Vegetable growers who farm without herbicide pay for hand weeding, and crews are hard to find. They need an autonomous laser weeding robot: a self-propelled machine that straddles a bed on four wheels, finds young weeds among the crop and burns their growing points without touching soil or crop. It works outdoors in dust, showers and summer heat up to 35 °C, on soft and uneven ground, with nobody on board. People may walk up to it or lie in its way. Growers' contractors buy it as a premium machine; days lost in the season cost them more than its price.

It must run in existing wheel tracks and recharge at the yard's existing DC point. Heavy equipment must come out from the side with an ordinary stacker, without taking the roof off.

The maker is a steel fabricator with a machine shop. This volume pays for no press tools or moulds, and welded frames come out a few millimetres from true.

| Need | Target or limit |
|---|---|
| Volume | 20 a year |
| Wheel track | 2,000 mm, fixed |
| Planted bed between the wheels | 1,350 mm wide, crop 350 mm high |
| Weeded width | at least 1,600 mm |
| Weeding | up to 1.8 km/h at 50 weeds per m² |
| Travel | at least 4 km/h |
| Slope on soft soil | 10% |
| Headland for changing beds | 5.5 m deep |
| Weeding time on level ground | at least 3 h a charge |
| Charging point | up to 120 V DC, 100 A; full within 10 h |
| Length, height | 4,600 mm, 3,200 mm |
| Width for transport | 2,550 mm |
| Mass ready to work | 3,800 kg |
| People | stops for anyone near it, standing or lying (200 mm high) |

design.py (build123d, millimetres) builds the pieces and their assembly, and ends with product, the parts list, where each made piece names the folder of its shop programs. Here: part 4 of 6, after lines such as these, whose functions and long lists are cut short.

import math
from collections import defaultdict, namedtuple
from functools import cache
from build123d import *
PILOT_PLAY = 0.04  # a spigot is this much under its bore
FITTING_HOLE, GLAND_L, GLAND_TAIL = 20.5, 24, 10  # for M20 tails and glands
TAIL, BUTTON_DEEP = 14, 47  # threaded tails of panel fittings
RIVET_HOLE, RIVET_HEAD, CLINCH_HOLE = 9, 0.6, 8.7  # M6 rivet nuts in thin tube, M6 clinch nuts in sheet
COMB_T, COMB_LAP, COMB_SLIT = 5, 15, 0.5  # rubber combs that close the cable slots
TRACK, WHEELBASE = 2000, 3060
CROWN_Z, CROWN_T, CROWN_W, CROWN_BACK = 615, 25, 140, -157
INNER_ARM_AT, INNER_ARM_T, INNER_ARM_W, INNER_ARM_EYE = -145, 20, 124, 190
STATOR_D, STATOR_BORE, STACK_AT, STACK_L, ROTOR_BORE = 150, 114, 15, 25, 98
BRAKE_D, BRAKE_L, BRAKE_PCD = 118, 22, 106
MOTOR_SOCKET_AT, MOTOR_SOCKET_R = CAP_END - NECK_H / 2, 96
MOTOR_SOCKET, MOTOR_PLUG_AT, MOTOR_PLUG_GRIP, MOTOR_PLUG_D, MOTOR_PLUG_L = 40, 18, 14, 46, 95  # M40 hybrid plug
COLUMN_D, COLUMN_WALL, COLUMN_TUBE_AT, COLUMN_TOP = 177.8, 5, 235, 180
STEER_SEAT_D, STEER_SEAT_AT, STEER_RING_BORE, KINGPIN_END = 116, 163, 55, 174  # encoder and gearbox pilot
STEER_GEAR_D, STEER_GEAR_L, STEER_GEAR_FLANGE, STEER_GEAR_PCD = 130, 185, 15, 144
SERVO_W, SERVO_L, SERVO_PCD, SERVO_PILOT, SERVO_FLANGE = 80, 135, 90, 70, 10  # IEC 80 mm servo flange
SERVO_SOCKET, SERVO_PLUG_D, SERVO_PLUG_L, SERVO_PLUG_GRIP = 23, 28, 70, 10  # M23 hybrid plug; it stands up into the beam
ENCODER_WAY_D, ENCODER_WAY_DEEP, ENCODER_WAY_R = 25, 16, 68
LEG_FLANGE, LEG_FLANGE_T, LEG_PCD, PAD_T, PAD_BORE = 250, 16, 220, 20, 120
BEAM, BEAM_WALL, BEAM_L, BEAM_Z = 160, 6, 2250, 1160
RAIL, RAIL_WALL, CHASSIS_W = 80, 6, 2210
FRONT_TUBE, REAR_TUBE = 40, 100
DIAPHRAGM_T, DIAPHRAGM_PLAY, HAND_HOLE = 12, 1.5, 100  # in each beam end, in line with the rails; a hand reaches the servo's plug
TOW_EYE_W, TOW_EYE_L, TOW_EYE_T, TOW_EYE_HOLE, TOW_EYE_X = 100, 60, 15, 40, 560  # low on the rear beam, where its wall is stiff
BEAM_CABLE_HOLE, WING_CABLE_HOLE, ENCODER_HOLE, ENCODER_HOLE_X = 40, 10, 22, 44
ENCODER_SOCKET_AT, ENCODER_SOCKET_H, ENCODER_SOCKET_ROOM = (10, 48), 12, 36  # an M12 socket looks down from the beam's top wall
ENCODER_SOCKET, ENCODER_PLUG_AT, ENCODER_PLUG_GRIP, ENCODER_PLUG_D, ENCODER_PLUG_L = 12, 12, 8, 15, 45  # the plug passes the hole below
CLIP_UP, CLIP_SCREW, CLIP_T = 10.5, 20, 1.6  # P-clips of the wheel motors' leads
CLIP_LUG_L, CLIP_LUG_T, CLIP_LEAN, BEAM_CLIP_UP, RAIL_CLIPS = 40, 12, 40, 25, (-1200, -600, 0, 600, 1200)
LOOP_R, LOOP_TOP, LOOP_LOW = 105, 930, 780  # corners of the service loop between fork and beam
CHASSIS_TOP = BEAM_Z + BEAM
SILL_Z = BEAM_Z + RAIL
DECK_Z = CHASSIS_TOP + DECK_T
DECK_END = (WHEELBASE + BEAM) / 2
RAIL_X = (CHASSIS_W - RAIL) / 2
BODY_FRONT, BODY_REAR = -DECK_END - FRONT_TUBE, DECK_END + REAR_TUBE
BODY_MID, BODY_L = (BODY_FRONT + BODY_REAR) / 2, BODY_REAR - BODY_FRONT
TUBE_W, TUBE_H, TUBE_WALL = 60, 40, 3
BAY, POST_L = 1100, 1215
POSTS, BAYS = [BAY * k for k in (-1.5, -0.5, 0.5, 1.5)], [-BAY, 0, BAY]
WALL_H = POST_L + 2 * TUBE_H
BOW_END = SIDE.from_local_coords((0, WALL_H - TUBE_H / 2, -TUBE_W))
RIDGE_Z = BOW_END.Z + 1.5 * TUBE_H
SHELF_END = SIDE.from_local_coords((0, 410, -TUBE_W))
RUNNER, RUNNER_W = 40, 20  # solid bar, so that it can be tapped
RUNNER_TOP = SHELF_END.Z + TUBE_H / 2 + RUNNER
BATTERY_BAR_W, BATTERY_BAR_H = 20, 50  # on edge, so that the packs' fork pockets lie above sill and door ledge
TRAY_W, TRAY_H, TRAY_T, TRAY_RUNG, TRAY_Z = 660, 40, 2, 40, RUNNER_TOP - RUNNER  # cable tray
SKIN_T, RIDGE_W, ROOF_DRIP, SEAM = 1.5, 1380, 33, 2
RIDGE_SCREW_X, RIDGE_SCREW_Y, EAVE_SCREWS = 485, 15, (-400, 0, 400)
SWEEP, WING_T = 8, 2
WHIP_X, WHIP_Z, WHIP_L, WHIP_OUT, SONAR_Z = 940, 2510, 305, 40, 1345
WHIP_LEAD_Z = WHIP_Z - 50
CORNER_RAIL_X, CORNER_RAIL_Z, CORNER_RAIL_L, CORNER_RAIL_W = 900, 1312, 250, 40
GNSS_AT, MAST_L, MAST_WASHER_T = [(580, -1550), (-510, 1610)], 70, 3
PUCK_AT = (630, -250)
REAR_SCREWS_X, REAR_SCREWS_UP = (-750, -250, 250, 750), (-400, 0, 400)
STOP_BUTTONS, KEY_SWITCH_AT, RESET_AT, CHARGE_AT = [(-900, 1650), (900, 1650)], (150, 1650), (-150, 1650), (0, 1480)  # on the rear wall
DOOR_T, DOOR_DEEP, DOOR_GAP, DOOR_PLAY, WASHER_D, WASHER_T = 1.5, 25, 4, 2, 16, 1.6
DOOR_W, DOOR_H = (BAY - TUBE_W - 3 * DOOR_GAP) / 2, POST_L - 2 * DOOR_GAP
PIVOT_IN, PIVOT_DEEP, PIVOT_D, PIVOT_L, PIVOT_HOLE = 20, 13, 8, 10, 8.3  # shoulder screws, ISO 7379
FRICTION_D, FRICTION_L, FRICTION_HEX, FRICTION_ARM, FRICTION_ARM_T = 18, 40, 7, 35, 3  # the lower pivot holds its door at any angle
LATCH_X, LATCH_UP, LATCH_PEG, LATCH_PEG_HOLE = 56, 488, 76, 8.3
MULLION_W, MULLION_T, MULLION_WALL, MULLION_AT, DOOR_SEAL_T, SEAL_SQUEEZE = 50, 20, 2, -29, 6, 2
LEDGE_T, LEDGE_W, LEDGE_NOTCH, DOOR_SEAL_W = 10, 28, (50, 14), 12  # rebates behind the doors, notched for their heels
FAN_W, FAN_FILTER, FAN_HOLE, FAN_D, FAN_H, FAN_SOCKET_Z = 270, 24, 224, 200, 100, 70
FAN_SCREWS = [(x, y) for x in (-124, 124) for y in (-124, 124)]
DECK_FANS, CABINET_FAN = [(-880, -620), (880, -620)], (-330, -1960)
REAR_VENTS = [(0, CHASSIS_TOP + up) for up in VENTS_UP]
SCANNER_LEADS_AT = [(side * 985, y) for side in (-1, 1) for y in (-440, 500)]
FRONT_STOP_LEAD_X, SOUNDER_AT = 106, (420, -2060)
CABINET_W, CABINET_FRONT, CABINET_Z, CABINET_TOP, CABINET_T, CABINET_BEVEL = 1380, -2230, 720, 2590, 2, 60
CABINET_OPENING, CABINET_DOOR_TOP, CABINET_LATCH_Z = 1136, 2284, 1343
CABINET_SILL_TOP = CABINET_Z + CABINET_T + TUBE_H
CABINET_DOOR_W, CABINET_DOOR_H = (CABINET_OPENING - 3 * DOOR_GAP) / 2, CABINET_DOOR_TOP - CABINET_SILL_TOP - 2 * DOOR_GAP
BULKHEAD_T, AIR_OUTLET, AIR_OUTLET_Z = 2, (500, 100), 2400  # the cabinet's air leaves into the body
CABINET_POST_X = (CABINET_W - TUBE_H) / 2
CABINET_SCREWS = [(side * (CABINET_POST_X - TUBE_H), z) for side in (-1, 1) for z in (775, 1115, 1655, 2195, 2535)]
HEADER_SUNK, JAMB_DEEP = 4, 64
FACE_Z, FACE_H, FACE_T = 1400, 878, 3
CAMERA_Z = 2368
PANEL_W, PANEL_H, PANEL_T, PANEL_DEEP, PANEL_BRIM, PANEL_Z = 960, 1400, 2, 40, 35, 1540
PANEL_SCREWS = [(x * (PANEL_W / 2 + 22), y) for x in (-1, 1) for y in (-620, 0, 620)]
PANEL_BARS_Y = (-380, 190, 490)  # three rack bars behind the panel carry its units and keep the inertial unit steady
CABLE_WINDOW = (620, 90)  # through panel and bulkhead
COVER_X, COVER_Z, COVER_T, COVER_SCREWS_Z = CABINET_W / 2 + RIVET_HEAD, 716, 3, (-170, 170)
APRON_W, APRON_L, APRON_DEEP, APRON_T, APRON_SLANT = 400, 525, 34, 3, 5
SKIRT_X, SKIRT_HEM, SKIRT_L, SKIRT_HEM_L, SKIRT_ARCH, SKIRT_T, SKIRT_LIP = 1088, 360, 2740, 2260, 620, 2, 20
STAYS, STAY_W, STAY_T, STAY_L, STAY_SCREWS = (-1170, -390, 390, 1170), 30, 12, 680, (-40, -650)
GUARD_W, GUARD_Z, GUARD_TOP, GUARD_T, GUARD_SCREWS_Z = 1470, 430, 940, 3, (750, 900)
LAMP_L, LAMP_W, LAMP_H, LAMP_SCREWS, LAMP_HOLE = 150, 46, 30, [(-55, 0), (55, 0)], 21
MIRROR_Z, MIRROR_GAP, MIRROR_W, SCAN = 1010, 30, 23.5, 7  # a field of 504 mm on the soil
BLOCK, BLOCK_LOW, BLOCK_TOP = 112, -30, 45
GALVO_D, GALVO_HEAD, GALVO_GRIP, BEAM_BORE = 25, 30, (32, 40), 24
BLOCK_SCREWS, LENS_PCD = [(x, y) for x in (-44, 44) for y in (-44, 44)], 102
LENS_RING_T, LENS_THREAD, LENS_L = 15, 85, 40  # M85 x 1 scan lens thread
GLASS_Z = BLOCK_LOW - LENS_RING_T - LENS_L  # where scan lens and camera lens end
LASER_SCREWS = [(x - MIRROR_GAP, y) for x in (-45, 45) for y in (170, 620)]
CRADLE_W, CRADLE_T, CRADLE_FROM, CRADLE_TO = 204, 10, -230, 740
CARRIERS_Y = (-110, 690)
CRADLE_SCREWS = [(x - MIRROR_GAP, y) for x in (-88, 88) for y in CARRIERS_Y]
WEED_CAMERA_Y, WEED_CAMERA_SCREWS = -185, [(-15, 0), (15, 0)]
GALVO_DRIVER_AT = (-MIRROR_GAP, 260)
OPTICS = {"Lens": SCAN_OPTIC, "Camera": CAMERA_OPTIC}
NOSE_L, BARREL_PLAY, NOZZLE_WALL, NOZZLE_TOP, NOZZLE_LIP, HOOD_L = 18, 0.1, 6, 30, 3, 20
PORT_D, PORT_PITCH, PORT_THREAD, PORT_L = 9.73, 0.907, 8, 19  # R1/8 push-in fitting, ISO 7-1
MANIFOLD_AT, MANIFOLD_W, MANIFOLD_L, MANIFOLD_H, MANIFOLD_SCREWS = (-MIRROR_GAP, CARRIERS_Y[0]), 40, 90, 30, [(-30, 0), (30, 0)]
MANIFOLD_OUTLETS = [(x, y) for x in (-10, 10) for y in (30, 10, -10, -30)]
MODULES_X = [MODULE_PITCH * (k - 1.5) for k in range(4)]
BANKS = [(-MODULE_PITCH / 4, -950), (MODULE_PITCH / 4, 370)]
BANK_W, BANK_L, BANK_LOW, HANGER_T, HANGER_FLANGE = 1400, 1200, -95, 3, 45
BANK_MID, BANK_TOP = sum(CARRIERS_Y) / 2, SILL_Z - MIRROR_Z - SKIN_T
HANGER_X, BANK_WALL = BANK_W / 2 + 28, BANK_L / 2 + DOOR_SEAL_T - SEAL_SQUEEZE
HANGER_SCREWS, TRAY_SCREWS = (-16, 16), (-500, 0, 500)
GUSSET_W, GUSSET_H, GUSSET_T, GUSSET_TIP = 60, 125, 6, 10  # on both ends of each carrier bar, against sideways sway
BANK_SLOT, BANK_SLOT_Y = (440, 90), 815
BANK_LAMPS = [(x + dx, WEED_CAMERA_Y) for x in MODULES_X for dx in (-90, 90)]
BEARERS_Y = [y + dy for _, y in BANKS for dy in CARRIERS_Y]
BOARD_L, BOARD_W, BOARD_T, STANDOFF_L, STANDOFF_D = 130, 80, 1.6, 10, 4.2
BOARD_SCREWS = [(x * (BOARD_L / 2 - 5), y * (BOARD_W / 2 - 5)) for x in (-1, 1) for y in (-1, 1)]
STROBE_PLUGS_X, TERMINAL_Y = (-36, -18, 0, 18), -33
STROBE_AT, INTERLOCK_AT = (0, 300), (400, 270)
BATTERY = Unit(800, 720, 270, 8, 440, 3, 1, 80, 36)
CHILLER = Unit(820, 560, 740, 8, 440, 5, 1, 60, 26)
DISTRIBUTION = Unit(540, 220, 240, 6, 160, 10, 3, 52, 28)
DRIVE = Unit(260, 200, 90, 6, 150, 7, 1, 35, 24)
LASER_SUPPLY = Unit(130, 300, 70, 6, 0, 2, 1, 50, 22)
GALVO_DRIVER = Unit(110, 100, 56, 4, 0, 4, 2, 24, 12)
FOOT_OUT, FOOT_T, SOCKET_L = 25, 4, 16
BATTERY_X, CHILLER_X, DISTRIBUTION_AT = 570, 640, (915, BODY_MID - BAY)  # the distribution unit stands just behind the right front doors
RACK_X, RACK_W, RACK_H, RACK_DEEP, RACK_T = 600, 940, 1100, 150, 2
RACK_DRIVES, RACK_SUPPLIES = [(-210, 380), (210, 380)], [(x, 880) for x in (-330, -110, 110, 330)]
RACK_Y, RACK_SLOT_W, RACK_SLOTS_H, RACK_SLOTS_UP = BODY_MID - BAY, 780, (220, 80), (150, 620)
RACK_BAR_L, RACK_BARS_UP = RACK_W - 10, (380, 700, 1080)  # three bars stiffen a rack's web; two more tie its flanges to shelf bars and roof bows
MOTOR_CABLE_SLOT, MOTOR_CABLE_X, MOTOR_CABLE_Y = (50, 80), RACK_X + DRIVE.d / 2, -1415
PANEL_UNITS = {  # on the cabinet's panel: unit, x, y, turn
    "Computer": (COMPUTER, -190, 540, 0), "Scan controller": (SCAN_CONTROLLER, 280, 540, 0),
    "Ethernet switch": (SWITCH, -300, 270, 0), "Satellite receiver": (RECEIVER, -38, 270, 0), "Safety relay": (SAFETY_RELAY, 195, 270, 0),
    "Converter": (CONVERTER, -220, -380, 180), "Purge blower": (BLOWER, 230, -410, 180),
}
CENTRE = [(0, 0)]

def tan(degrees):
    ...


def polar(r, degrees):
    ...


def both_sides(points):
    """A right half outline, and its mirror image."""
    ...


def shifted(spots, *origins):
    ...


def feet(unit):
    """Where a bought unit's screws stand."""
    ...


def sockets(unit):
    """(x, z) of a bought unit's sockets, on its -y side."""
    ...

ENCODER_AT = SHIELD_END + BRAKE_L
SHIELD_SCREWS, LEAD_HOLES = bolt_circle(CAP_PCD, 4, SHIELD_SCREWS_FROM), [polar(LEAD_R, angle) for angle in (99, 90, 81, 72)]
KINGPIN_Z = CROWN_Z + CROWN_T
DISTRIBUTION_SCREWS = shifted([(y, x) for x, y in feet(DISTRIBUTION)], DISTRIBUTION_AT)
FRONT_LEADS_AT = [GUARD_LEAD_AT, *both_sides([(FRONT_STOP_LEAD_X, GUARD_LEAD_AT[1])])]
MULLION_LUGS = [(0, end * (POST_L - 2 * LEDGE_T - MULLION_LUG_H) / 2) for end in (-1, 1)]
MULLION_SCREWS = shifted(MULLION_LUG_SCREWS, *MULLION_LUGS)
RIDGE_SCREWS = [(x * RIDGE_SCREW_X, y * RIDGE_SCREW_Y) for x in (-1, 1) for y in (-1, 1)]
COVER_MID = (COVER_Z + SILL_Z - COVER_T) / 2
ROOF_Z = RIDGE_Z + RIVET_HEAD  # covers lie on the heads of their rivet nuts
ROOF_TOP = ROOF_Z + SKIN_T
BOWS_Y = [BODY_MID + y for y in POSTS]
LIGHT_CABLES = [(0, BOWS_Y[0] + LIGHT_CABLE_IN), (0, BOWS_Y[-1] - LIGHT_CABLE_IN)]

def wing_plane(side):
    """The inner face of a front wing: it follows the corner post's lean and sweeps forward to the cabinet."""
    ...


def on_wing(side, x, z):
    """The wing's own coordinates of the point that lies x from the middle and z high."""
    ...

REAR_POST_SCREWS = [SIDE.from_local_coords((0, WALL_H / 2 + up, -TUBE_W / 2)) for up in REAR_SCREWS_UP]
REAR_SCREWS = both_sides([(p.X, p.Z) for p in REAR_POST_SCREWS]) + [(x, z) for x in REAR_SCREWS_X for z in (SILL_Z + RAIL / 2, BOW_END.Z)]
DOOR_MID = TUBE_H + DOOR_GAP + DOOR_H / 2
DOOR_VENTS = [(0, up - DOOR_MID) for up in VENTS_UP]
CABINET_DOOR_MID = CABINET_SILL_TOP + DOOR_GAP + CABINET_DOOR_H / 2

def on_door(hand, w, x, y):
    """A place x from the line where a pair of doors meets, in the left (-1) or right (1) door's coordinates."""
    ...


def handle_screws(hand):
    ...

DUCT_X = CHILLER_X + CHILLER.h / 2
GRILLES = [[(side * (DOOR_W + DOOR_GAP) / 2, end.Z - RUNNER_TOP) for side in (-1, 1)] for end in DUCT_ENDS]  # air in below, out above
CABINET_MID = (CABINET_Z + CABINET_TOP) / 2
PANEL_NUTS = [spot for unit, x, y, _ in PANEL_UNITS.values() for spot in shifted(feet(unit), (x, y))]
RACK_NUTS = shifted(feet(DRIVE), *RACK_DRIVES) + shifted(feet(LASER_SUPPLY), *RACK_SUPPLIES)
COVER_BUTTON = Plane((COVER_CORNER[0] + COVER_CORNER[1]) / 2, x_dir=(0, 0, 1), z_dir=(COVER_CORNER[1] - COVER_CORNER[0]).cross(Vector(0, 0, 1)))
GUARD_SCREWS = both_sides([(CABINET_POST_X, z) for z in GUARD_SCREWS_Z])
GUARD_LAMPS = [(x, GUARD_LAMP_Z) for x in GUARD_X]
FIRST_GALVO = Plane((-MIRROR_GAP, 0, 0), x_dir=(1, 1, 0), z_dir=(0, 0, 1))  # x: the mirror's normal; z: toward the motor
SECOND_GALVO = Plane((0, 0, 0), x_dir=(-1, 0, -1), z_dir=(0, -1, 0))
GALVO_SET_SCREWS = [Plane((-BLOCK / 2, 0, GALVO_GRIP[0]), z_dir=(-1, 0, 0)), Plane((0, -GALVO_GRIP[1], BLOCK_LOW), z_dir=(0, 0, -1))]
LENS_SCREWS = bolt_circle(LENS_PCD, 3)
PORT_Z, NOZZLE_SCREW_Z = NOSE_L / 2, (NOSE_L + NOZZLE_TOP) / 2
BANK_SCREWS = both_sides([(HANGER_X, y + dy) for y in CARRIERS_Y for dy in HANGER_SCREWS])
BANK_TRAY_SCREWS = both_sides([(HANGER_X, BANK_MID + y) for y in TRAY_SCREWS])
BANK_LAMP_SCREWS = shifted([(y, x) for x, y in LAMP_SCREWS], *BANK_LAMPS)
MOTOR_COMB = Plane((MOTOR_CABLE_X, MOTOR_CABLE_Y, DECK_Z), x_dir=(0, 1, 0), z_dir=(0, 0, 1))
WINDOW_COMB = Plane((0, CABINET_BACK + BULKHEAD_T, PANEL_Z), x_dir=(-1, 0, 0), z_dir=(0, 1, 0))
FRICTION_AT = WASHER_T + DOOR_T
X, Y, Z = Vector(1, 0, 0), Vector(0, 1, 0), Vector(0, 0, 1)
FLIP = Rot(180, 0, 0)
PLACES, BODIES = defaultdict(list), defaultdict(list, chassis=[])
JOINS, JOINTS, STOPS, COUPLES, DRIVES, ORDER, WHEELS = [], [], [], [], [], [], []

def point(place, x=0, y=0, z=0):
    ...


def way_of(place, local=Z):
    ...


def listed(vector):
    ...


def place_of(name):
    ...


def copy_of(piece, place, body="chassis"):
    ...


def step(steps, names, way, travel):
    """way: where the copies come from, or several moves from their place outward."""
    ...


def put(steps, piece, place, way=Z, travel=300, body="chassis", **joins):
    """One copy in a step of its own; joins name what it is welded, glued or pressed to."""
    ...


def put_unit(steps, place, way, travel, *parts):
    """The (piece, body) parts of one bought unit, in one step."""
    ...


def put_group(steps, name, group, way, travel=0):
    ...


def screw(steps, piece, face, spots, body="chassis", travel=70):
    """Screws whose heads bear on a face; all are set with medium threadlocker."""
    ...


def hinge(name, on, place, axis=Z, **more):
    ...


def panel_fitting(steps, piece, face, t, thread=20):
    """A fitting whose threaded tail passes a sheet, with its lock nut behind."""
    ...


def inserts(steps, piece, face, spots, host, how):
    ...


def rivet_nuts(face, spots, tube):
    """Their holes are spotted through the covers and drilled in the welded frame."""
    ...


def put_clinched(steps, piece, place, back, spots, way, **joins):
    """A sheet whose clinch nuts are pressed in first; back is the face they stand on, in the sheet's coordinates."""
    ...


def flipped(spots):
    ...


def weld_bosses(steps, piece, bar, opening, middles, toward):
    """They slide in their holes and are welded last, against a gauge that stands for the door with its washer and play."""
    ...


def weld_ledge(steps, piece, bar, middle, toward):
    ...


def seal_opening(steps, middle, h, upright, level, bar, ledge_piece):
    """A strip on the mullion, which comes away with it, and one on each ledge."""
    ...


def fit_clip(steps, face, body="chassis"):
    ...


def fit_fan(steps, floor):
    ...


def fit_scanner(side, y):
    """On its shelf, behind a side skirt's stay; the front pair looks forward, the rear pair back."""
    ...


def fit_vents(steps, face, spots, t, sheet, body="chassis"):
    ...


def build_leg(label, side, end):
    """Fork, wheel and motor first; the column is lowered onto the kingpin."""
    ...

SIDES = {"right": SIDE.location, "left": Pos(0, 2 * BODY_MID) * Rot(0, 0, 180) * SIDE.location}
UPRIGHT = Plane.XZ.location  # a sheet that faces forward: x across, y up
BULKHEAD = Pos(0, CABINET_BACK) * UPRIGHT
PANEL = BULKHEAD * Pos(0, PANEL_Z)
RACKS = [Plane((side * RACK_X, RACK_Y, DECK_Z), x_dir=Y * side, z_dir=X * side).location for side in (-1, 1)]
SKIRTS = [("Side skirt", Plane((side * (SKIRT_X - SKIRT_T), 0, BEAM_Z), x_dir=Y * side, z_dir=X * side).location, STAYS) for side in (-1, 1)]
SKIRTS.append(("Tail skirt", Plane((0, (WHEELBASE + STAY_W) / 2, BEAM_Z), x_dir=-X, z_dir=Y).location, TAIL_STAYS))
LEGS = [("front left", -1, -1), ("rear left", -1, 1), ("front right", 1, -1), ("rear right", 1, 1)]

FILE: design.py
def build_frame():
    """Chassis and upper frame: one MIG weldment."""
    front = put(ORDER, "Front beam", Pos(0, -WHEELBASE / 2, SILL_Z))
    rails = [put(ORDER, "Side rail", Pos(side * RAIL_X, 0, BEAM_Z + RAIL / 2) * Rot(0, 0, 90 + 90 * side), Y, weld=[front]) for side in (-1, 1)]
    rear = put(ORDER, "Rear beam", Pos(0, WHEELBASE / 2, SILL_Z), Y, weld=rails)
    level = SILL_Z + RAIL / 2
    uppers = [put(ORDER, "Upper rail", Pos(side * RAIL_X, 0, level), weld=[front, rear, rail]) for side, rail in zip((-1, 1), rails)]
    bearers = [put(ORDER, "Bearer", Pos(0, y, level) * Rot(0, 0, 180 * (y > 0)), weld=uppers) for y in BEARERS_Y]
    for _, side, end in LEGS:
        beam = rear if end > 0 else front
        put(ORDER, "Beam diaphragm", Pos(side * RAIL_X, end * WHEELBASE / 2, SILL_Z - DIAPHRAGM_PLAY / 2) * Rot(0, 90 * side, 0), X * side, weld=[beam])
        put(ORDER, "Leg pad", Pos(side * TRACK / 2, end * WHEELBASE / 2, BEAM_Z - PAD_T), -Z, weld=[beam])
    for x in (-TOW_EYE_X, TOW_EYE_X):
        put(ORDER, "Tow eye", Pos(x, DECK_END + TOW_EYE_L, BEAM_Z + 2 * BEAM_WALL), Y, weld=[rear])
    front_tube = put(ORDER, "Front tube", Pos(0, BODY_FRONT + FRONT_TUBE / 2, level), -Y, weld=[front])
    rear_tube = put(ORDER, "Rear tube", Pos(0, BODY_REAR - REAR_TUBE / 2, level), Y, weld=[rear])
    for side in (-1, 1):
        put(ORDER, "Tube cap", Plane((side * (CHASSIS_W / 2 - APRON_T), BODY_REAR - REAR_TUBE / 2, level), x_dir=Y, z_dir=X * side).location, X * side, weld=[rear_tube])
        put(ORDER, "Rear apron", Pos(side * (CHASSIS_W - APRON_W - 8) / 2, BODY_REAR - 8, SILL_Z) * Rot(-APRON_SLANT, 0, 0), Y, weld=[rear_tube])
    for (_, face, stays), above in zip(SKIRTS, (*rails, rear)):
        for x in stays:
            put(ORDER, "Skirt stay", face * Pos(x, 0), -Z, weld=[above])
    floor = Pos(0, 0, CHASSIS_TOP)
    decks = [put_clinched(ORDER, "Front deck", floor, FLIP, flipped(DISTRIBUTION_SCREWS + shifted(FAN_SCREWS, *DECK_FANS)), Z, weld=[front, *uppers]),
             put(ORDER, "Middle deck", floor, weld=uppers), put(ORDER, "Rear deck", floor, weld=[rear, *uppers])]
    between = BODY_MID + BAY / 2
    for x, _ in both_sides([(BATTERY_X + dx * BATTERY.feet / 2, 0) for dx in (-1, 1)]):
        put(ORDER, "Battery bar", Pos(x, between, DECK_Z + BATTERY_BAR_H / 2), weld=decks)
    for rack in RACKS:
        web = put_clinched(ORDER, "Drive rack", rack, Pos(0, 0, -RACK_T) * FLIP, flipped(RACK_NUTS), Z, weld=decks[:1])
        for up in RACK_BARS_UP:
            put(ORDER, "Rack bar", Pos(point(rack, 0, up, -RACK_T - MULLION_W / 2)), -way_of(rack), 200, weld=[web])

    posts, sills, eaves = defaultdict(list), [], []
    for (label, wall), upper in zip(SIDES.items(), uppers[::-1]):
        up, aft = way_of(wall, Y), 1 if label == "right" else -1
        sill = put(ORDER, "Sill", wall * Pos(0, TUBE_H / 2, -TUBE_W / 2), up, weld=[upper])
        sills.append(sill)
        for y in POSTS:
            place = wall * Pos(aft * y, WALL_H / 2, -TUBE_W / 2) * Rot(0, 90 - 90 * aft, 0)
            posts[y].append(put(ORDER, "Rear post" if y == POSTS[-1] else "Post", place, up, weld=[sill]))
        eaves.append(put(ORDER, "Eave", wall * Pos(0, WALL_H - TUBE_H / 2, -TUBE_W / 2), up, weld=[pair[-1] for pair in posts.values()]))
        for bar, toward, (_, y) in zip((sill, eaves[-1]), (1, -1), MULLION_LUGS):
            for bay in BAYS:
                seat = weld_ledge(ORDER, "Door ledge", bar, bay, toward)
                put(ORDER, "Mullion lug", wall * Pos(bay, WALL_H / 2 + y, MULLION_AT - MULLION_T), way_of(wall), 80, weld=[seat])
    shelves = [put(ORDER, "Shelf bar", Pos(0, BODY_MID + y, SHELF_END.Z), Y if y > POSTS[0] else -Y, weld=posts[y]) for y in POSTS]
    for k, bay in enumerate(BAYS):
        put(ORDER, "Cable tray", Pos(0, BODY_MID + bay, TRAY_Z), weld=shelves[k:k + 2])
    for x, _ in both_sides([(CHILLER_X + dx * CHILLER.feet / 2, 0) for dx in (-1, 1)]):
        put(ORDER, "Chiller runner", Pos(x, between, RUNNER_TOP - RUNNER / 2), weld=shelves[1:])
    for y in BOWS_Y:
        bow = put(ORDER, "Rear bow" if y == BOWS_Y[-1] else "Roof bow", Pos(0, y, BOW_END.Z), -Z, weld=eaves)
        put(ORDER, "Ridge bar", Pos(0, y, RIDGE_Z - TUBE_H / 2), weld=[bow])
    for side, rack in ((-1, "Drive rack-1"), (1, "Drive rack-2")):
        for end, shelf, bow in zip((-1, 1), shelves, ("Roof bow-1", "Roof bow-2")):
            tie = Pos(side * (RACK_X - RACK_DEEP / 2), RACK_Y + end * (RACK_W + MULLION_W) / 2, BOW_END.Z + (TUBE_H - RACK_BAR_L) / 2)
            put(ORDER, "Rack bar", tie * Plane.YZ.location, -X * side, 100, weld=[rack, shelf, bow])
    uprights = []
    for side, piece, sill, eave in zip((1, -1), ("Right cabinet post", "Left cabinet post"), sills, eaves):
        uprights.append(put(ORDER, piece, Pos(side * CABINET_POST_X, BODY_FRONT - TUBE_W / 2), -Y, weld=[front_tube, "Roof bow-1"]))
        face = wing_plane(side).location
        wing = put(ORDER, "Front wing", face if side > 0 else face * Pos(0, 0, WING_T) * Rot(0, 180, 0), -Y, weld=[uprights[-1], sill, eave])
        put(ORDER, "Aerial bracket", face * Pos(*on_wing(side, WHIP_X, WHIP_Z), WING_T), -Y, weld=[wing])
        rail = face * Pos(*on_wing(side, CORNER_RAIL_X, CORNER_RAIL_Z), WING_T + CORNER_RAIL_W / 2) * Rot(0, 90 - 90 * side, 0)
        put(ORDER, "Corner rail", rail, -Y, weld=[wing])
    put_clinched(ORDER, "Bulkhead", BULKHEAD * Pos(0, 0, -BULKHEAD_T), FLIP, shifted(PANEL_SCREWS, (0, -PANEL_Z)), -Y, weld=uprights)
    for sill, eave in zip(sills, eaves):
        weld_bosses(ORDER, "Socket boss", sill, BAY - TUBE_W, BAYS, 1)
        weld_bosses(ORDER, "Pivot boss", eave, BAY - TUBE_W, BAYS, -1)


def bank_comb(number, z):
    """The rear bank's leads lie as the front bank's mirror image, so its combs are turned over."""
    return Pos(0, BANKS[number][1] + BANK_SLOT_Y, z + number * COMB_T) * Rot(0, 180 * number, 0)


def fit_combs():
    for number, sheet in enumerate(("Middle deck-1", "Rear deck-1")):
        put(ORDER, "Bank comb", bank_comb(number, DECK_Z), Z, 100, glue=[sheet])
    for shift in (0, -2 * MOTOR_CABLE_X):
        put(ORDER, "Motor comb", Pos(shift, 0) * MOTOR_COMB.location, Z, 100, glue=["Front deck-1"])
    put(ORDER, "Window comb", WINDOW_COMB.location, Y, 100, glue=["Bulkhead-1"])
    for x, y in FRONT_LEADS_AT + SCANNER_LEADS_AT:
        put(ORDER, "Wing bush", Pos(x, y, DECK_Z), Z, 100, press=["Rear deck-1" if y > 0 else "Front deck-1"])


def beam_clip(side, end):
    return Plane((side * MOTOR_CABLE_X, end * (WHEELBASE - BEAM) / 2, BEAM_Z + BEAM_CLIP_UP), x_dir=-X * side, z_dir=-Y * end).location


def rail_clip(side, y):
    return Plane((side * (RAIL_X - RAIL / 2), y, BEAM_Z + (RAIL + CLIP_SCREW) / 2), x_dir=-Z, z_dir=-X * side).location


def fit_underside():
    """Fans in the deck; clips and scanners below it, before the banks are in the way."""
    for x, y in DECK_FANS:
        fit_fan(ORDER, Pos(x, y, DECK_Z) * Rot(0, 0, 180 * (x > 0)))
    for _, side, end in LEGS:
        fit_clip(ORDER, beam_clip(side, end))
    for side in (-1, 1):
        for y in RAIL_CLIPS:
            fit_clip(ORDER, rail_clip(side, y))
        for y in STAYS[1:3]:
            fit_scanner(side, y)


FOOT_SCREWS = {4: "Cap screw M4x12", 6: "Cap screw M6x12", 8: "Cap screw M8x12"}


def mount(steps, piece, unit, place, way=None, travel=300):
    name = put(steps, piece, place, way_of(place) if way is None else way, travel)
    screw(steps, FOOT_SCREWS[unit.screw], place * Pos(0, 0, FOOT_T), feet(unit), travel=90)
    return name


def mount_board(steps, piece, far_face, sheet):
    for x, y in BOARD_SCREWS:
        put(steps, "Standoff", far_face * Pos(x, y), -way_of(far_face), 20, press=[sheet])
    put(steps, piece, far_face * Pos(0, 0, STANDOFF_L), way_of(far_face), 60)
    screw(steps, "Cap screw M3x6", far_face * Pos(0, 0, STANDOFF_L + BOARD_T), BOARD_SCREWS)


def fit_nozzles(steps, module, inward):
    """Their fittings point between lens and camera, toward the middle of the bank."""
    for (kind, optic), aside in zip(OPTICS.items(), (-1, 1)):
        cup = module * Plane((0, optic.y, GLASS_Z), x_dir=(inward, aside, 0), z_dir=Z).location
        put(steps, f"{kind} nozzle", cup, -Z, 60)
        screw(steps, "Set screw", cup * Pos((optic.barrel - BARREL_PLAY) / 2 + 12, 0, NOZZLE_SCREW_Z) * Rot(0, 90, 0), CENTRE, travel=30)
        screw(steps, "Air fitting", cup * Pos(optic.barrel / 2 + PORT_THREAD, 0, PORT_Z) * Rot(0, 90, 0), CENTRE, travel=30)


def build_module(number, module, inward):
    """Laser, spacer, scanner, lens and camera hang under one cradle."""
    steps, above = [], module * Pos(0, 0, BLOCK_TOP + CRADLE_T)
    put(steps, "Cradle", module * Pos(0, 0, BLOCK_TOP))
    put(steps, "Laser", module, -Z, 60)
    screw(steps, "Cap screw M8x25", above, LASER_SCREWS)
    put(steps, "Beam spacer", module * Pos(-MIRROR_GAP, BLOCK / 2) * Rot(-90, 0, 0), -Y, 380)
    put(steps, "Scan block", module, -Y, 300)
    screw(steps, "Cap screw M6x20", above, BLOCK_SCREWS)
    for label, piece, galvo, shoulder, grip in (("along", "First mirror", FIRST_GALVO, BLOCK_TOP, GALVO_SET_SCREWS[0]),
                                                ("across", "Second mirror", SECOND_GALVO, BLOCK / 2, GALVO_SET_SCREWS[1])):
        place = module * galvo.location
        joint = hinge(f"head {number} {label}", "chassis", place, range=[-SCAN, SCAN])
        parts = put_unit(steps, place, way_of(place), 100, ("Galvanometer stator", "chassis", Pos(0, 0, shoulder)), (piece, joint))
        DRIVES.append({"joint": joint, "by": parts, "rated": 0.05, "peak": 0.25, "speed": 3000, "brake": False})
        tip = (galvo.origin - grip.origin).dot(grip.z_dir) + (GALVO_D - PILOT_PLAY) / 2
        screw(steps, "Set screw", module * grip.location * Pos(0, 0, tip + 12), CENTRE)
    ring = module * Pos(0, 0, BLOCK_LOW - LENS_RING_T)
    put(steps, "Lens ring", ring, -Z, 60)
    screw(steps, "Cap screw M4x25", ring * FLIP, LENS_SCREWS)
    put(steps, "Scan lens", ring, -Z, 60)
    put(steps, "Weed camera", module * Pos(0, WEED_CAMERA_Y, BLOCK_TOP), -Z, 180)
    screw(steps, "Cap screw M4x16", above * Pos(0, WEED_CAMERA_Y), WEED_CAMERA_SCREWS)
    fit_nozzles(steps, module, inward)
    mount(steps, "Galvanometer driver", GALVO_DRIVER, above * Pos(*GALVO_DRIVER_AT))
    return steps


def build_bank(number, bank):
    steps, tray_steps, middle = [], [], bank * Pos(0, BANK_MID)
    ledge, nuts = Pos(0, 0, BANK_LOW + HANGER_T), [(HANGER_X, y) for y in TRAY_SCREWS]
    right = put(steps, "Bank hanger", middle)
    inserts(steps, "Clinch nut", middle * ledge, nuts, right, "press")
    bars = [put(steps, "Carrier bar", bank * Pos(0, y, BLOCK_TOP + CRADLE_T + RUNNER / 2), -X, weld=[right]) for y in CARRIERS_Y]
    left = put_clinched(steps, "Bank hanger", middle * Rot(0, 0, 180), ledge, nuts, -X, weld=bars)
    for bar in bars:
        for turn, hanger in ((0, left), (180, right)):
            corner = place_of(bar) * Rot(0, 0, turn) * Pos(-BANK_W / 2, GUSSET_T / 2, RUNNER / 2)
            put(steps, "Carrier gusset", corner * UPRIGHT, weld=[bar, hanger])
    for k, x in enumerate(MODULES_X, len(MODULES_X) * number + 1):
        put_group(steps, f"head {k}", build_module(k, bank * Pos(x, 0), -math.copysign(1, x)), -Z, 220)
        screw(steps, "Cap screw M8x25", bank * Pos(x, 0, BLOCK_TOP) * FLIP, [(u, -v) for u, v in CRADLE_SCREWS])
    manifold = bank * Pos(*MANIFOLD_AT, BLOCK_TOP + CRADLE_T)
    put(steps, "Air manifold", manifold, -Z, 220)
    screw(steps, "Cap screw M6x12", manifold * Pos(0, 0, -FOOT_T) * FLIP, MANIFOLD_SCREWS)
    tray = put(tray_steps, "Bank tray", bank)
    for kind, optic in OPTICS.items():
        inserts(tray_steps, f"{kind} collar", bank * Pos(0, optic.y, BANK_LOW), [(x, 0) for x in MODULES_X], tray, "glue")
    for turn in (0, 180):
        wall = middle * Rot(0, 0, turn) * Pos(0, BANK_WALL, (BANK_LOW + BANK_TOP) / 2) * UPRIGHT
        inserts(tray_steps, "Bank corner seal", wall, both_sides([((BANK_W + HANGER_T) / 2, 0)]), tray, "glue")
    mount_board(tray_steps, "Strobe board", bank * Pos(*STROBE_AT, BANK_LOW - SKIN_T), tray)
    step(tray_steps, [copy_of("Lamp", bank * Pos(x, y, BANK_LOW - SKIN_T) * Rot(0, 0, 90) * FLIP) for x, y in BANK_LAMPS], -Z, 40)
    screw(tray_steps, "Button screw M6x12", bank * Pos(0, 0, BANK_LOW), BANK_LAMP_SCREWS)
    put_group(steps, f"tray {number + 1}", tray_steps, -Z, 360)
    screw(steps, "Button screw M6x12", bank * Pos(0, 0, BANK_LOW - SKIN_T) * Rot(0, 180, 0), BANK_TRAY_SCREWS)
    lid_steps = []
    lid = put(lid_steps, "Bank lid", bank * Pos(0, 0, BANK_TOP) * (Pos(0, 0, SKIN_T) * Rot(0, 180, 0) if number else Pos()))
    inserts(lid_steps, "Bank lid seal", middle * Pos(0, 0, BANK_TOP) * FLIP, [(0, end * (BANK_WALL + SKIN_T / 2)) for end in (-1, 1)], lid, "glue")
    put_group(steps, f"lid {number + 1}", lid_steps, Z, 40)
    put(steps, "Bank comb", bank_comb(number, SILL_Z), Z, 40, glue=[lid])
    put_group(ORDER, f"bank {number + 1}", steps, -Z, 500)
    for row in (BANK_SCREWS[:4], BANK_SCREWS[4:]):
        screw(ORDER, "Cap screw M6x12", bank * Pos(0, 0, BANK_TOP - HANGER_T) * Rot(0, 180, 0), row, travel=150)


def load_equipment():
    """Everything goes in, and comes out again, by its own doors while the mullions are off."""
    for bay in BAYS[1:]:
        for side in (-1, 1):
            turn, y = Rot(0, 0, 90 * side), BODY_MID + bay  # sockets toward the doors
            mount(ORDER, "Battery", BATTERY, Pos(side * BATTERY_X, y, DECK_Z + BATTERY_BAR_H) * turn, [30 * Z, 1000 * side * X])  # over the mullion's lug
            chiller = mount(ORDER, "Chiller", CHILLER, Pos(side * CHILLER_X, y, RUNNER_TOP) * turn, X * side, 800)
            for piece, row in zip(("Intake duct", "Exhaust duct"), GRILLES):
                for along, up in row:
                    put(ORDER, piece, Pos(side * DUCT_X, y + along, RUNNER_TOP + up) * Rot(0, 0, 90 - 90 * side), X * side, glue=[chiller])  # duct sealant
    for rack, side in zip(RACKS, (-1, 1)):
        for x, y in RACK_DRIVES:
            mount(ORDER, "Servo drive", DRIVE, rack * Pos(side * x, y), travel=200)
        for x, y in RACK_SUPPLIES:
            mount(ORDER, "Laser supply", LASER_SUPPLY, rack * Pos(side * x, y), travel=200)
    mount(ORDER, "Distribution unit", DISTRIBUTION, Pos(*DISTRIBUTION_AT, DECK_Z) * Rot(0, 0, -90), [90 * Z, 400 * X])


def open_angle(edge_radius, proud):
    """How far a door swings until its face meets the rounded edge of the jamb."""
    across, out = PIVOT_IN + DOOR_GAP + edge_radius, PIVOT_DEEP - edge_radius
    return round(180 - math.degrees(math.asin((PIVOT_DEEP + proud + edge_radius) / math.hypot(across, out)) + math.atan2(out, across)) - 0.05, 1)

def hang_door(order, name, piece, door, hand, size, latch_y, jamb, bars, mullion_copy):
    """A door with its latch and fittings, on a concealed friction pivot below and a shoulder screw above."""
    (w, h), steps, out, cabinet = size, [], way_of(door), "cabinet" in piece
    leaf = meets = put(steps, piece, door, body=name)
    latch, swing = door * Pos(*on_door(hand, w, LATCH_X, latch_y)), open_angle(2 * CABINET_T, FACE_T) if cabinet else open_angle(2 * TUBE_WALL, 0)
    lock = f"{name} latch"
    body, handle = put_unit(steps, latch, out, 80, ("Latch body" if hand > 0 else "Left latch body", name), ("Latch handle", lock))
    screw(steps, "Lock nut M22", latch * Pos(0, 0, -DOOR_T) * FLIP, CENTRE, name)
    if "vent" in piece:
        fit_vents(steps, door, DOOR_VENTS, DOOR_T, leaf, name)
    if cabinet:
        meets = put(steps, "Face panel", door * Pos(-hand * DOOR_GAP / 2, FACE_Z + FACE_H / 2 - CABINET_DOOR_MID), out, 40, name, glue=[leaf])  # acrylic foam tape, drawn without its thickness
        spots = handle_screws(hand)
        put_unit(steps, door, out, 40, *[("Handle post", name, Pos(*spot)) for spot in spots], ("Handle bar", name, Pos((spots[0][0] + spots[1][0]) / 2, spots[0][1])))
        screw(steps, "Button screw M6x12", door * Pos(0, 0, -DOOR_T) * FLIP, [(x, -y) for x, y in spots], name)
    pivot = door * Pos(hand * (w / 2 - PIVOT_IN), 0, -PIVOT_DEEP)
    lower = pivot * Pos(0, -h / 2 - WASHER_T) * Rot(-90, 0, 0) * Rot(0, 0, 90 + 90 * hand)  # z points into the door, x toward its latch
    upper = pivot * Pos(0, h / 2 + DOOR_PLAY) * Rot(90, 0, 0)
    up = way_of(lower)
    put(steps, "Clinch stud", lower * Pos(FRICTION_ARM, 0, WASHER_T), -up, 30, name, press=[leaf])
    heel = door * Pos(hand * w / 2, 0, DOOR_SEAL_W / 2 - DOOR_DEEP) * Rot(0, 90 * hand, 0)
    put(steps, "Cabinet heel seal" if cabinet else "Heel seal", heel, way_of(heel), 30, name, glue=[leaf])
    for end, bar in zip((-1, 1), bars):
        seat = pivot * Pos(0, end * (h / 2 + DOOR_GAP)) * Rot(0, 0, 90 - 90 * end) * Rot(90, 0, 0)
        put(order, "Pivot seal", seat, way_of(seat), 40, glue=[bar])
    put(order, "Pivot washer", lower, up, 40)
    put_group(order, name, steps, out, 120)
    from_behind = [up * TUBE_H, -out * TUBE_W, -out * 500 if cabinet else up * WALL_H]
    friction = put_unit(order, lower, from_behind, 0, ("Friction pivot body", name), ("Friction pivot shaft", "chassis"))
    put(order, "Stud nut", lower * Pos(FRICTION_ARM, 0, FRICTION_AT + FRICTION_ARM_T), from_behind, 0, name)
    put(order, "Pivot screw", upper, [-up * TUBE_H, -out * TUBE_W])
    cam = put(order, "Latch cam", latch * Rot(0, 0, 90 + 90 * hand), -out, 30, lock)  # like the pivots, fitted with the door open
    hinge(name, "chassis", pivot, Y * hand, range=[0, swing], after={lock: 90}, holds_by=friction)
    hinge(lock, name, latch, Z * hand, range=[0, 90], holds_by=[cam, mullion_copy])
    STOPS.extend([{"joint": name, "at": swing, "between": [meets, jamb]}, *[{"joint": lock, "at": at, "between": [handle, body]} for at in (0, 90)]])


def nearest(place, *pieces):
    names = [f"{piece}-{k + 1}" for piece in pieces for k in range(len(PLACES[piece]))]
    return min(names, key=lambda name: (place_of(name).position - place.position).length)


def build_cabinet():
    """The control panel goes on the bulkhead; the cabinet, with its doors, is set over it and screwed from behind."""
    panel_steps = []
    sheet = put(panel_steps, "Mounting panel", PANEL)
    inserts(panel_steps, "Clinch nut", PANEL * Pos(0, 0, PANEL_DEEP - PANEL_T) * FLIP, flipped(PANEL_NUTS), sheet, "press")
    for y in PANEL_BARS_Y:
        put(panel_steps, "Rack bar", PANEL * Pos(0, y, PANEL_DEEP - PANEL_T - MULLION_T / 2) * Rot(0, 0, 90), Y, 100, weld=[sheet])
    mount_board(panel_steps, "Interlock board", PANEL * Pos(*INTERLOCK_AT, PANEL_DEEP - PANEL_T), sheet)
    for piece, (unit, x, y, turn) in PANEL_UNITS.items():
        mount(panel_steps, piece, unit, PANEL * Pos(x, y, PANEL_DEEP) * Rot(0, 0, turn))
    put_group(ORDER, "control panel", panel_steps, -Y, 200)
    screw(ORDER, "Button screw M6x12", PANEL * Pos(0, 0, PANEL_T), PANEL_SCREWS)
    steps, front, middle = [], Pos(0, CABINET_FRONT) * UPRIGHT, Pos(0, 0, CABINET_MID)
    floor = put(steps, "Cabinet floor", Pos(0, 0, CABINET_Z))
    inserts(steps, "Clinch nut", Pos(*CABINET_FAN, CABINET_Z) * FLIP, FAN_SCREWS, floor, "press")
    shells = [put(steps, "Cabinet side", middle * Rot(0, turn, 0), weld=[floor]) for turn in (180, 0)]
    for shell, (x, _) in zip(shells, (CABINET_SCREWS[0], CABINET_SCREWS[-1])):
        put(steps, "Nut bar", BULKHEAD * Pos(x, CABINET_MID, CABINET_T), -Y, 40, weld=[shell])
    sill = put(steps, "Cabinet bar", front * Pos(0, CABINET_SILL_TOP - TUBE_H / 2, -TUBE_W / 2), -Y, weld=shells)
    upright = front * Pos(0, (CABINET_SILL_TOP + CABINET_DOOR_TOP) / 2, MULLION_AT)
    lintel = put(steps, "Cabinet bar", front * Pos(0, CABINET_DOOR_TOP + TUBE_H / 2, -TUBE_W / 2) * Rot(0, 0, 180), -Y, weld=shells)
    ledges = [weld_ledge(steps, "Cabinet ledge", rail, 0, 1) for rail in (sill, lintel)]
    bar = put(steps, "Cabinet mullion", upright * Pos(0, 0, -MULLION_T / 2), -Y, weld=ledges)
    header = put(steps, "Cabinet header", front * Pos(0, 0, -HEADER_SUNK - CABINET_T), -Y, weld=[*shells, lintel])
    put(steps, "Cabinet lid", Pos(0, 0, CABINET_TOP - CABINET_T), weld=[*shells, header])
    for piece, rail in (("Socket boss", sill), ("Pivot boss", lintel)):
        weld_bosses(steps, piece, rail, CABINET_OPENING, [0], 1)
    fit_fan(steps, Pos(*CABINET_FAN, CABINET_Z + CABINET_T))
    panel_fitting(steps, "Sounder", Pos(*SOUNDER_AT, CABINET_Z) * FLIP, CABINET_T, 22)
    camera = front * Pos(0, CAMERA_Z, -HEADER_SUNK)
    put_unit(steps, camera, -Y, 60, ("Turret camera body", "chassis"), ("Turret camera lens", "chassis"))
    screw(steps, "Lock nut M20", camera * Pos(0, 0, -CABINET_T) * FLIP, CENTRE)
    seal_opening(steps, upright, CABINET_DOOR_TOP - CABINET_SILL_TOP, "Cabinet seal", "Cabinet ledge seal", bar, "Cabinet ledge")
    for hand, label, jamb in zip((-1, 1), ("left", "right"), shells):
        door = front * Pos(hand * (CABINET_DOOR_W + DOOR_GAP) / 2, CABINET_DOOR_MID)
        hang_door(steps, f"{label} cabinet door", f"{label.title()} cabinet door", door, hand, (CABINET_DOOR_W, CABINET_DOOR_H),
                  CABINET_LATCH_Z - CABINET_DOOR_MID, jamb, (sill, lintel), bar)
    put_group(ORDER, "cabinet", steps, -Y, 400)
    screw(ORDER, "Cap screw M8x12", BULKHEAD * Pos(0, 0, -BULKHEAD_T) * Rot(0, 180, 0), CABINET_SCREWS, travel=30)


def fit_covers():
    button = "Button screw M6x12"
    guard = Pos(0, BODY_FRONT + RIVET_HEAD) * UPRIGHT
    posts = {-1: "Left cabinet post-1", 1: "Right cabinet post-1"}
    for side, post in posts.items():
        rivet_nuts(Plane.ZX.offset(BODY_FRONT).location, [(z, side * CABINET_POST_X) for z in GUARD_SCREWS_Z], post)
    behind, steps = guard * Pos(0, 0, -GUARD_T) * Rot(0, 180, 0), []
    put(steps, "Front guard", guard * Pos(0, 0, -GUARD_T))
    step(steps, [copy_of("Lamp", guard * Pos(x, z)) for x, z in GUARD_LAMPS], -Y, 40)
    screw(steps, button, behind, shifted(LAMP_SCREWS, *GUARD_LAMPS))
    put_group(ORDER, "front guard", steps, Y, 100)
    screw(ORDER, "Button screw M6x20", behind, GUARD_SCREWS)
    for side in (-1, 1):
        turn, steps = Rot(0, 90 - 90 * side, 0), []
        cover = put(steps, "Corner cover", Pos(0, 0, COVER_MID) * turn)
        put(steps, "Corner lid", Pos(0, 0, SILL_Z - COVER_T / 2) * turn * Pos(0, 0, -COVER_T / 2), weld=[cover])
        panel_fitting(steps, "Stop button", place_of(cover) * COVER_BUTTON.location, COVER_T, 22)
        face = Plane((side * CABINET_W / 2, BODY_FRONT - TUBE_W / 2, COVER_MID), x_dir=Z, z_dir=X * side).location
        spots = [(z, 0) for z in COVER_SCREWS_Z]
        rivet_nuts(face, spots, posts[side])
        put_group(ORDER, f"corner cover {len(PLACES['Corner cover'])}", steps, -Y, 200)
        screw(ORDER, "Button screw M6x20", face * Pos(0, 0, RIVET_HEAD + COVER_T), spots)
    for piece, face, stays in SKIRTS:
        put(ORDER, piece, face, way_of(face), 80)
        screw(ORDER, button, face * Pos(0, 0, SKIRT_T), [(x, y) for x in stays for y in STAY_SCREWS], travel=40)


def close_body():
    """Wing fittings and side doors while the body is open; then the roof, and the rear wall last."""
    button, eave_screws = "Button screw M6x16", [(bay + x, WALL_H - TUBE_H / 2) for bay in BAYS for x in EAVE_SCREWS]
    for k, wall in enumerate(SIDES.values(), 1):
        rivet_nuts(wall, eave_screws, f"Eave-{k}")
    for k, y in enumerate(BOWS_Y, 1):
        rivet_nuts(Pos(0, y, RIDGE_Z), RIDGE_SCREWS, f"Ridge bar-{k}")
    frame = Plane((0, BODY_REAR, 0), x_dir=-X, z_dir=Y).location
    for tube, z in (("Rear tube-1", SILL_Z + RAIL / 2), ("Rear bow-1", BOW_END.Z)):
        rivet_nuts(frame, [(x, z) for x in REAR_SCREWS_X], tube)
    for tube, side in (("Rear post-1", -1), ("Rear post-2", 1)):
        rivet_nuts(frame, [(side * p.X, p.Z) for p in REAR_POST_SCREWS], tube)
    for side, bracket, wing in zip((1, -1), PLACES["Aerial bracket"], ("Front wing-1", "Front wing-2")):
        face = wing_plane(side).location * Pos(0, 0, WING_T)
        put(ORDER, "Wing bush", face * Pos(*on_wing(side, WHIP_X, WHIP_LEAD_Z)), way_of(face), 100, press=[wing])
        panel_fitting(ORDER, "Whip aerial", bracket * Pos(0, COVER_T, WHIP_OUT) * Rot(-90, 0, 0), COVER_T)
        panel_fitting(ORDER, "Ultrasonic sensor", face * Pos(*on_wing(side, WHIP_X, SONAR_Z)), WING_T)
    for label, wall in SIDES.items():
        for k, bay in enumerate(BAYS if label == "right" else BAYS[::-1]):
            middle = wall * Pos(bay, WALL_H / 2, MULLION_AT)
            bar = put(ORDER, "Mullion", middle * Pos(0, 0, -MULLION_T / 2), way_of(wall), 80)
            screw(ORDER, "Button screw M6x30", middle, MULLION_SCREWS)
            seal_opening(ORDER, middle, POST_L, "Door seal", "Ledge seal", bar, "Door ledge")
            for j, (hand, kind) in enumerate(((-1, "Left"), (1, "Right"))):
                door = wall * Pos(bay + hand * (DOOR_W + DOOR_GAP) / 2, DOOR_MID)
                hang_door(ORDER, f"{label} door {2 * k + j + 1}", f"{kind} vent door" if k else f"{kind} door", door, hand, (DOOR_W, DOOR_H),
                          LATCH_UP - DOOR_MID, nearest(door, "Post", "Rear post"), (nearest(door, "Sill"), nearest(door, "Eave")), bar)
    for piece, hole, turn, mast in zip(("Front roof", "Rear roof"), LIGHT_CABLES, (0, 180), GNSS_AT):
        steps = []
        put(steps, piece, Pos())
        panel_fitting(steps, "Cable gland", Pos(*hole, ROOF_TOP) * Rot(0, 0, turn), SKIN_T)
        put(steps, "Antenna mast", Pos(*mast, ROOF_TOP), Z, 70)
        put(steps, "Mast washer", Pos(*mast, ROOF_Z) * FLIP, -Z, 200)
        put(steps, "Lock nut M20", Pos(*mast, ROOF_Z - MAST_WASHER_T) * FLIP, -Z, 200)
        put_group(ORDER, piece.lower(), steps, Z, 120)
    steps = []
    put(steps, "Middle roof", Pos())
    panel_fitting(steps, "Puck aerial", Pos(*PUCK_AT, ROOF_TOP), SKIN_T)
    put_group(ORDER, "middle roof", steps, Z, 120)
    for wall in SIDES.values():
        screw(ORDER, button, wall * Pos(0, 0, RIVET_HEAD + SKIN_T), eave_screws)
    screw(ORDER, button, Pos(0, 0, ROOF_TOP), shifted(RIDGE_SCREWS, *[(0, y) for y in BOWS_Y[1:3]]))
    for y, turn, mast in zip(BOWS_Y[::3], (0, 180), GNSS_AT):
        put(ORDER, "Light bar", Pos(0, y, ROOF_TOP) * Rot(0, 0, turn))
        screw(ORDER, "Button screw M6x20", Pos(0, y, ROOF_TOP + 3), RIDGE_SCREWS)
        put(ORDER, "Satellite antenna", Pos(*mast, ROOF_TOP + MAST_L), Z, 60)
    rear = frame * Pos(0, 0, RIVET_HEAD + SKIN_T)
    steps = []
    sheet = put(steps, "Rear wall", rear * Pos(0, 0, -SKIN_T))
    fit_vents(steps, rear, REAR_VENTS, SKIN_T, sheet)
    for piece, spot, thread in (*[("Stop button", spot, 22) for spot in STOP_BUTTONS], ("Key switch", KEY_SWITCH_AT, 22),
                                ("Reset button", RESET_AT, 22), ("Charging socket", CHARGE_AT, 40)):
        panel_fitting(steps, piece, rear * Pos(*spot), SKIN_T, thread)
    put_group(ORDER, "rear wall", steps, Y, 120)
    screw(ORDER, button, rear, REAR_SCREWS)


def build():
    build_frame()
    fit_combs()
    fit_underside()
    build_cabinet()
    for number, (x, y) in enumerate(BANKS):
        build_bank(number, Pos(x, y, MIRROR_Z))
    fit_covers()
    for leg in LEGS:
        build_leg(*leg)
    load_equipment()
    close_body()


# ---------------------------------------------------------------- cables and hoses

BEND, TIGHT_BEND = 5, 3.4  # radius, in diameters; the tight one for fine-stranded leads that never move
Lead = namedtuple("Lead", "d finish bend", defaults=[BEND])
BATTERY_LEAD, DRIVE_LEAD, BUS_LEAD = Lead(22, "orange rubber", TIGHT_BEND), Lead(15, "orange rubber"), Lead(10, "orange rubber")  # 2 x 25, 2 x 10, 2 x 4 mm2
WHEEL_LEAD, SERVO_LEAD, PILOT_LEAD = Lead(17, "black rubber"), Lead(9, "orange rubber"), Lead(9, "grey rubber")
LASER_LEAD, SUPPLY_LEAD, LAMP_LEAD = Lead(15, "red rubber", TIGHT_BEND), Lead(7, "black rubber"), Lead(5, "black rubber")
DATA_LEAD, SIGNAL_LEAD, STOP_LEAD, COAX = Lead(6, "green rubber"), Lead(4, "grey rubber"), Lead(5, "yellow rubber"), Lead(5, "black rubber")
ENCODER_LEAD, PHASE_TAIL, THIN_TAIL = Lead(4, "grey rubber", TIGHT_BEND), Lead(5, "orange rubber", TIGHT_BEND), Lead(3, "grey rubber")
WATER_HOSE, AIR_HOSE, AIR_TUBE = Lead(12, "blue rubber"), Lead(20, "grey rubber"), Lead(8, "blue plastic", TIGHT_BEND)
SAFE_OFF_LEAD = Lead(7, "yellow rubber", TIGHT_BEND)  # 5 x 0.75 mm2: two safe torque off channels, their return, and the brakes' 24 V
COMPUTER_LEAD = Lead(10, "black rubber")  # 2 x 4 mm2
CABLES = []
LANE_EDGES = {-1: 0, 1: 0}


class Route:
    """The corners of a lead, from its plug onward."""

    def __init__(self, *corners):
        self.corners, self.at = corners, corners[-1]

    def slant(self, **ends):
        return Route(*self.corners, Vector(*[ends.get(axis, value) for axis, value in zip("xyz", self.at)]))

    def to(self, **ends):
        """One straight for each coordinate, in turn."""
        route = self
        for axis, value in ends.items():
            route = route.slant(**{axis: value})
        return route

    def by(self, move):
        return Route(*self.corners, self.at + move)


def straights(lead, corners, body="chassis"):
    """Both ends of what stays straight between the bends."""
    kept = [corners[0]]
    for corner in corners[1:]:
        if (corner - kept[-1]).length > 0.01:
            if len(kept) > 1 and (kept[-1] - kept[-2]).get_angle(corner - kept[-1]) < 0.1:
                kept.pop()
            kept.append(corner)
    ways = [(b - a).normalized() for a, b in zip(kept, kept[1:])]
    insets = [0, *[lead.bend * lead.d * tan(a.get_angle(b) / 2) for a, b in zip(ways, ways[1:])], 0]
    points = []
    for a, b, way, first, last in zip(kept, kept[1:], ways, insets, insets[1:]):
        spare = (b - a).length - first - last
        if spare > lead.d or not (first or last):
            points += [(a + way * first, way), (b - way * last, way)]
        elif not (first and last):
            points.append((b if first else a, way))
        elif spare > -lead.d:
            points.append((a + way * (first + spare / 2), way))
    return [[body, [round(v, 2) for v in at], listed(way)] for at, way in points]


def lay(lead, start, end, **how):
    """A lead along two routes that meet."""
    CABLES.append({"d": lead.d, "finish": lead.finish, "through": straights(lead, start.corners + end.corners[::-1], **how)})


def lane(lead, side):
    """The next free x, from the middle outward, in the tray, the bulkhead's window and the deck's slots."""
    LANE_EDGES[side] += lead.d + 2
    return side * (LANE_EDGES[side] - lead.d / 2 - 1)


def plugs(piece, unit, number=0):
    return [Route(point(PLACES[piece][number], x, -unit.h / 2 - SOCKET_L, z)) for x, z in sockets(unit)]


def front_to_rear(routes):
    return sorted(routes, key=lambda route: route.at.Y)


def terminals(piece, row, number=0):
    return [Route(point(PLACES[piece][number], x, TERMINAL_Y, BOARD_T + SUPPLY_LEAD.d / 2)) for x in row]


def outlet(row, y):
    """Takes the free socket nearest to y from a row of the distribution unit."""
    return row.pop(min(range(len(row)), key=lambda k: abs(row[k].at.Y - y))).by(-10 * X)


def tail(piece, number=0, deep=TAIL):
    return Route(point(PLACES[piece][number], z=-deep))


def link(lead, start, end, **level):
    """Both plugs go to one level, and are joined there."""
    lay(lead, start.to(**level), end.to(**level))


def along_tray(lead, x, start, end):
    link(lead, start, end, x=x, z=TRAY_Z + TRAY_T + lead.d / 2 + 1)


RISER_Y = BOWS_Y[0] + 110  # where leads pass the tray behind the bulkhead
REAR_RISER_Y = BOWS_Y[-1] - 90
PACK_LEAD_Z = DECK_Z + BATTERY_BAR_H + BATTERY.d + 16  # leads from the plugs behind the doors pass between batteries and chillers
HOSE_Z = PACK_LEAD_Z + 46
CEILING_Z = BOW_END.Z - 30


def from_cabinet(plug, x):
    return plug.to(z=PANEL_Z + (plug.at.Z - PANEL_Z) / 16, x=x, y=RISER_Y)


def wire_wheel_motor(number, socket):
    """One hybrid lead, plugged at both ends. Its service loop is 760 long between the clips on fork and beam, which are 680 apart at full lock."""
    label, side, end = LEGS[number]
    leg, fork = Pos(side * TRACK / 2, end * WHEELBASE / 2) * Rot(0, 0, 90 - 90 * side), f"{label} steering"
    plug_x, above = INNER_ARM_AT - MOTOR_SOCKET_AT, point(beam_clip(side, end), z=CLIP_UP)

    def through_clip(x):
        return point(leg, x, 0, KINGPIN_Z + (x - CROWN_BACK) / tan(CLIP_LEAN) + CLIP_UP / math.sin(math.radians(CLIP_LEAN)))

    route = Route(point(PLACES["Motor plug"][number], z=MOTOR_PLUG_L), through_clip(plug_x), through_clip(-LOOP_R)).to(z=LOOP_TOP)
    route = route.slant(x=above.X, y=above.Y, z=LOOP_LOW)
    if end > 0:  # forward along the side rail
        rail = point(rail_clip(side, 0), z=CLIP_UP)
        route = route.to(z=CHASSIS_TOP - 15).slant(x=rail.X, z=rail.Z).to(y=MOTOR_CABLE_Y + 15, x=socket.at.X, z=DECK_Z + 94).to(y=socket.at.Y)
    else:
        route = route.to(z=DECK_Z + 120).slant(y=socket.at.Y, z=socket.at.Z - 50)
    lay(WHEEL_LEAD, route, socket)
    for on_fork in CABLES[-1]["through"][:6]:
        on_fork[0] = fork

    # From the back of the motor's socket run three 6 mm2 phase cores and the leads of Hall sensors, brake and encoder.
    pins, middle, coils = MOTOR_SOCKET_R - GLAND_TAIL, MOTOR_SOCKET_AT, STACK_AT + STACK_L + 6.5
    *phases, hall = LEAD_HOLES
    for lead, corners in (
            *[(PHASE_TAIL, [(0.55 * x, pins, middle), (x, y, middle), (x, y, coils)]) for x, y in phases],
            (THIN_TAIL, [(4, pins, middle - 5), (*hall, middle - 5), (*hall, coils)]),
            (THIN_TAIL, [(-4, pins, middle - 5), (*polar(BRAKE_D / 2, 110), middle - 5)]),
            (THIN_TAIL, [(0, pins, ENCODER_AT + 4), (0, 17.5, ENCODER_AT + 4)])):
        *way, last = [point(PLACES["Motor cap"][number], *corner) for corner in corners]
        lay(lead, Route(*way), Route(last), body=fork)


def wire_leg(number, row, safe_off):
    """102 V and the stop circuit to the leg's drive; from there to the wheel motor, the steering servo and its encoder. Gives the drive's CAN plugs."""
    _, side, end = LEGS[number]
    wheel, steering, encoder, supply, *can, stop = front_to_rear(plugs("Servo drive", DRIVE, number))
    feed, servo = outlet(row, supply.at.Y), PLACES["Steering servo case"][number]
    lay(DRIVE_LEAD, feed, supply.to(z=feed.at.Z))
    safe_off = safe_off.to(z=PANEL_Z + 4 * end, x=side * (CABLE_WINDOW[0] / 2 - 10 - 4 * end), y=RISER_Y)
    lay(SAFE_OFF_LEAD, safe_off.to(y=stop.at.Y), stop.to(z=safe_off.at.Z))
    wire_wheel_motor(number, wheel)
    seat, slot = STEER_SEAT_AT + 5 - COLUMN_TOP - STEER_GEAR_L, ENCODER_WAY_R + 4
    way_up = [(STEER_SEAT_D / 2, seat), (slot, seat), (slot, 20), (ENCODER_HOLE_X, 70), (ENCODER_HOLE_X, SERVO_L + 55)]
    lay(ENCODER_LEAD, Route(*[point(servo, x, 0, z) for x, z in way_up]), tail("Encoder plug", number, -ENCODER_PLUG_L).by(-15 * Z))
    power = tail("Servo plug", number, -SERVO_PLUG_L).to(z=DECK_Z + 42)
    signal, over = tail("Encoder socket", number, -ENCODER_SOCKET_H).to(z=DECK_Z + 26), power.at.Z + 12
    if end > 0:  # outside the batteries and below their fork pockets, then inboard between fan and distribution unit
        y = DECK_FANS[0][1] - FAN_W / 2
        lay(SERVO_LEAD, power.to(y=y, x=steering.at.X), steering.to(z=power.at.Z))
        lay(ENCODER_LEAD, signal.to(y=y - 15).slant(x=encoder.at.X, z=over), encoder.to(z=over))
    else:  # round the rear wheel's lead
        x = side * (MOTOR_CABLE_X + 70)
        lay(SERVO_LEAD, power.to(x=x, y=steering.at.Y), steering.by(-60 * Z))
        lay(ENCODER_LEAD, signal.slant(x=x, z=over).to(y=encoder.at.Y), encoder.by(-60 * Z))
    return can


def pipe_purge(number, blower, lane_x):
    """The blower's hose to a bank's manifold, and a tube from there to each nozzle."""
    manifold, first = PLACES["Air manifold"][number], len(MANIFOLD_OUTLETS) * number
    inlet = Route(point(manifold, 0, MANIFOLD_L / 2, -MANIFOLD_H / 2)).by(60 * Y).by(130 * Y - 49 * X).by(400 * Y - 120 * Z)  # past the strobe board's leads
    along_tray(AIR_HOSE, lane_x, blower, inlet.to(y=BANKS[number][1] + BANK_SLOT_Y + 12, z=MIRROR_Z + 45).slant(x=lane_x, z=MIRROR_Z + 165))
    for spot, k in zip(MANIFOLD_OUTLETS, (2, 0, 1, 3, 4, 6, 7, 5)):  # on each side: inner lens, outer lens, outer camera, inner camera
        fitting, drop = PLACES["Air fitting"][first + k], Route(point(manifold, *spot, -MANIFOLD_H))
        start, way = Route(point(fitting, z=PORT_L - SOCKET_L)), way_of(fitting)
        lay(AIR_TUBE, start.by(way * ((drop.at.Y - start.at.Y) / way.Y)), drop.to(z=start.at.Z))


def wire_lamps(feed, lamps, rise, aside):
    """A string of lamps, each looped through to the next."""
    for lamp in lamps:
        into, onward = [Route(point(lamp, z=-SOCKET_L) + X * math.copysign(4, way * (lamp.position.X - feed.at.X))).by(rise) for way in (-1, 1)]
        lay(LAMP_LEAD, feed, into.by(aside))
        feed = onward.by(aside)
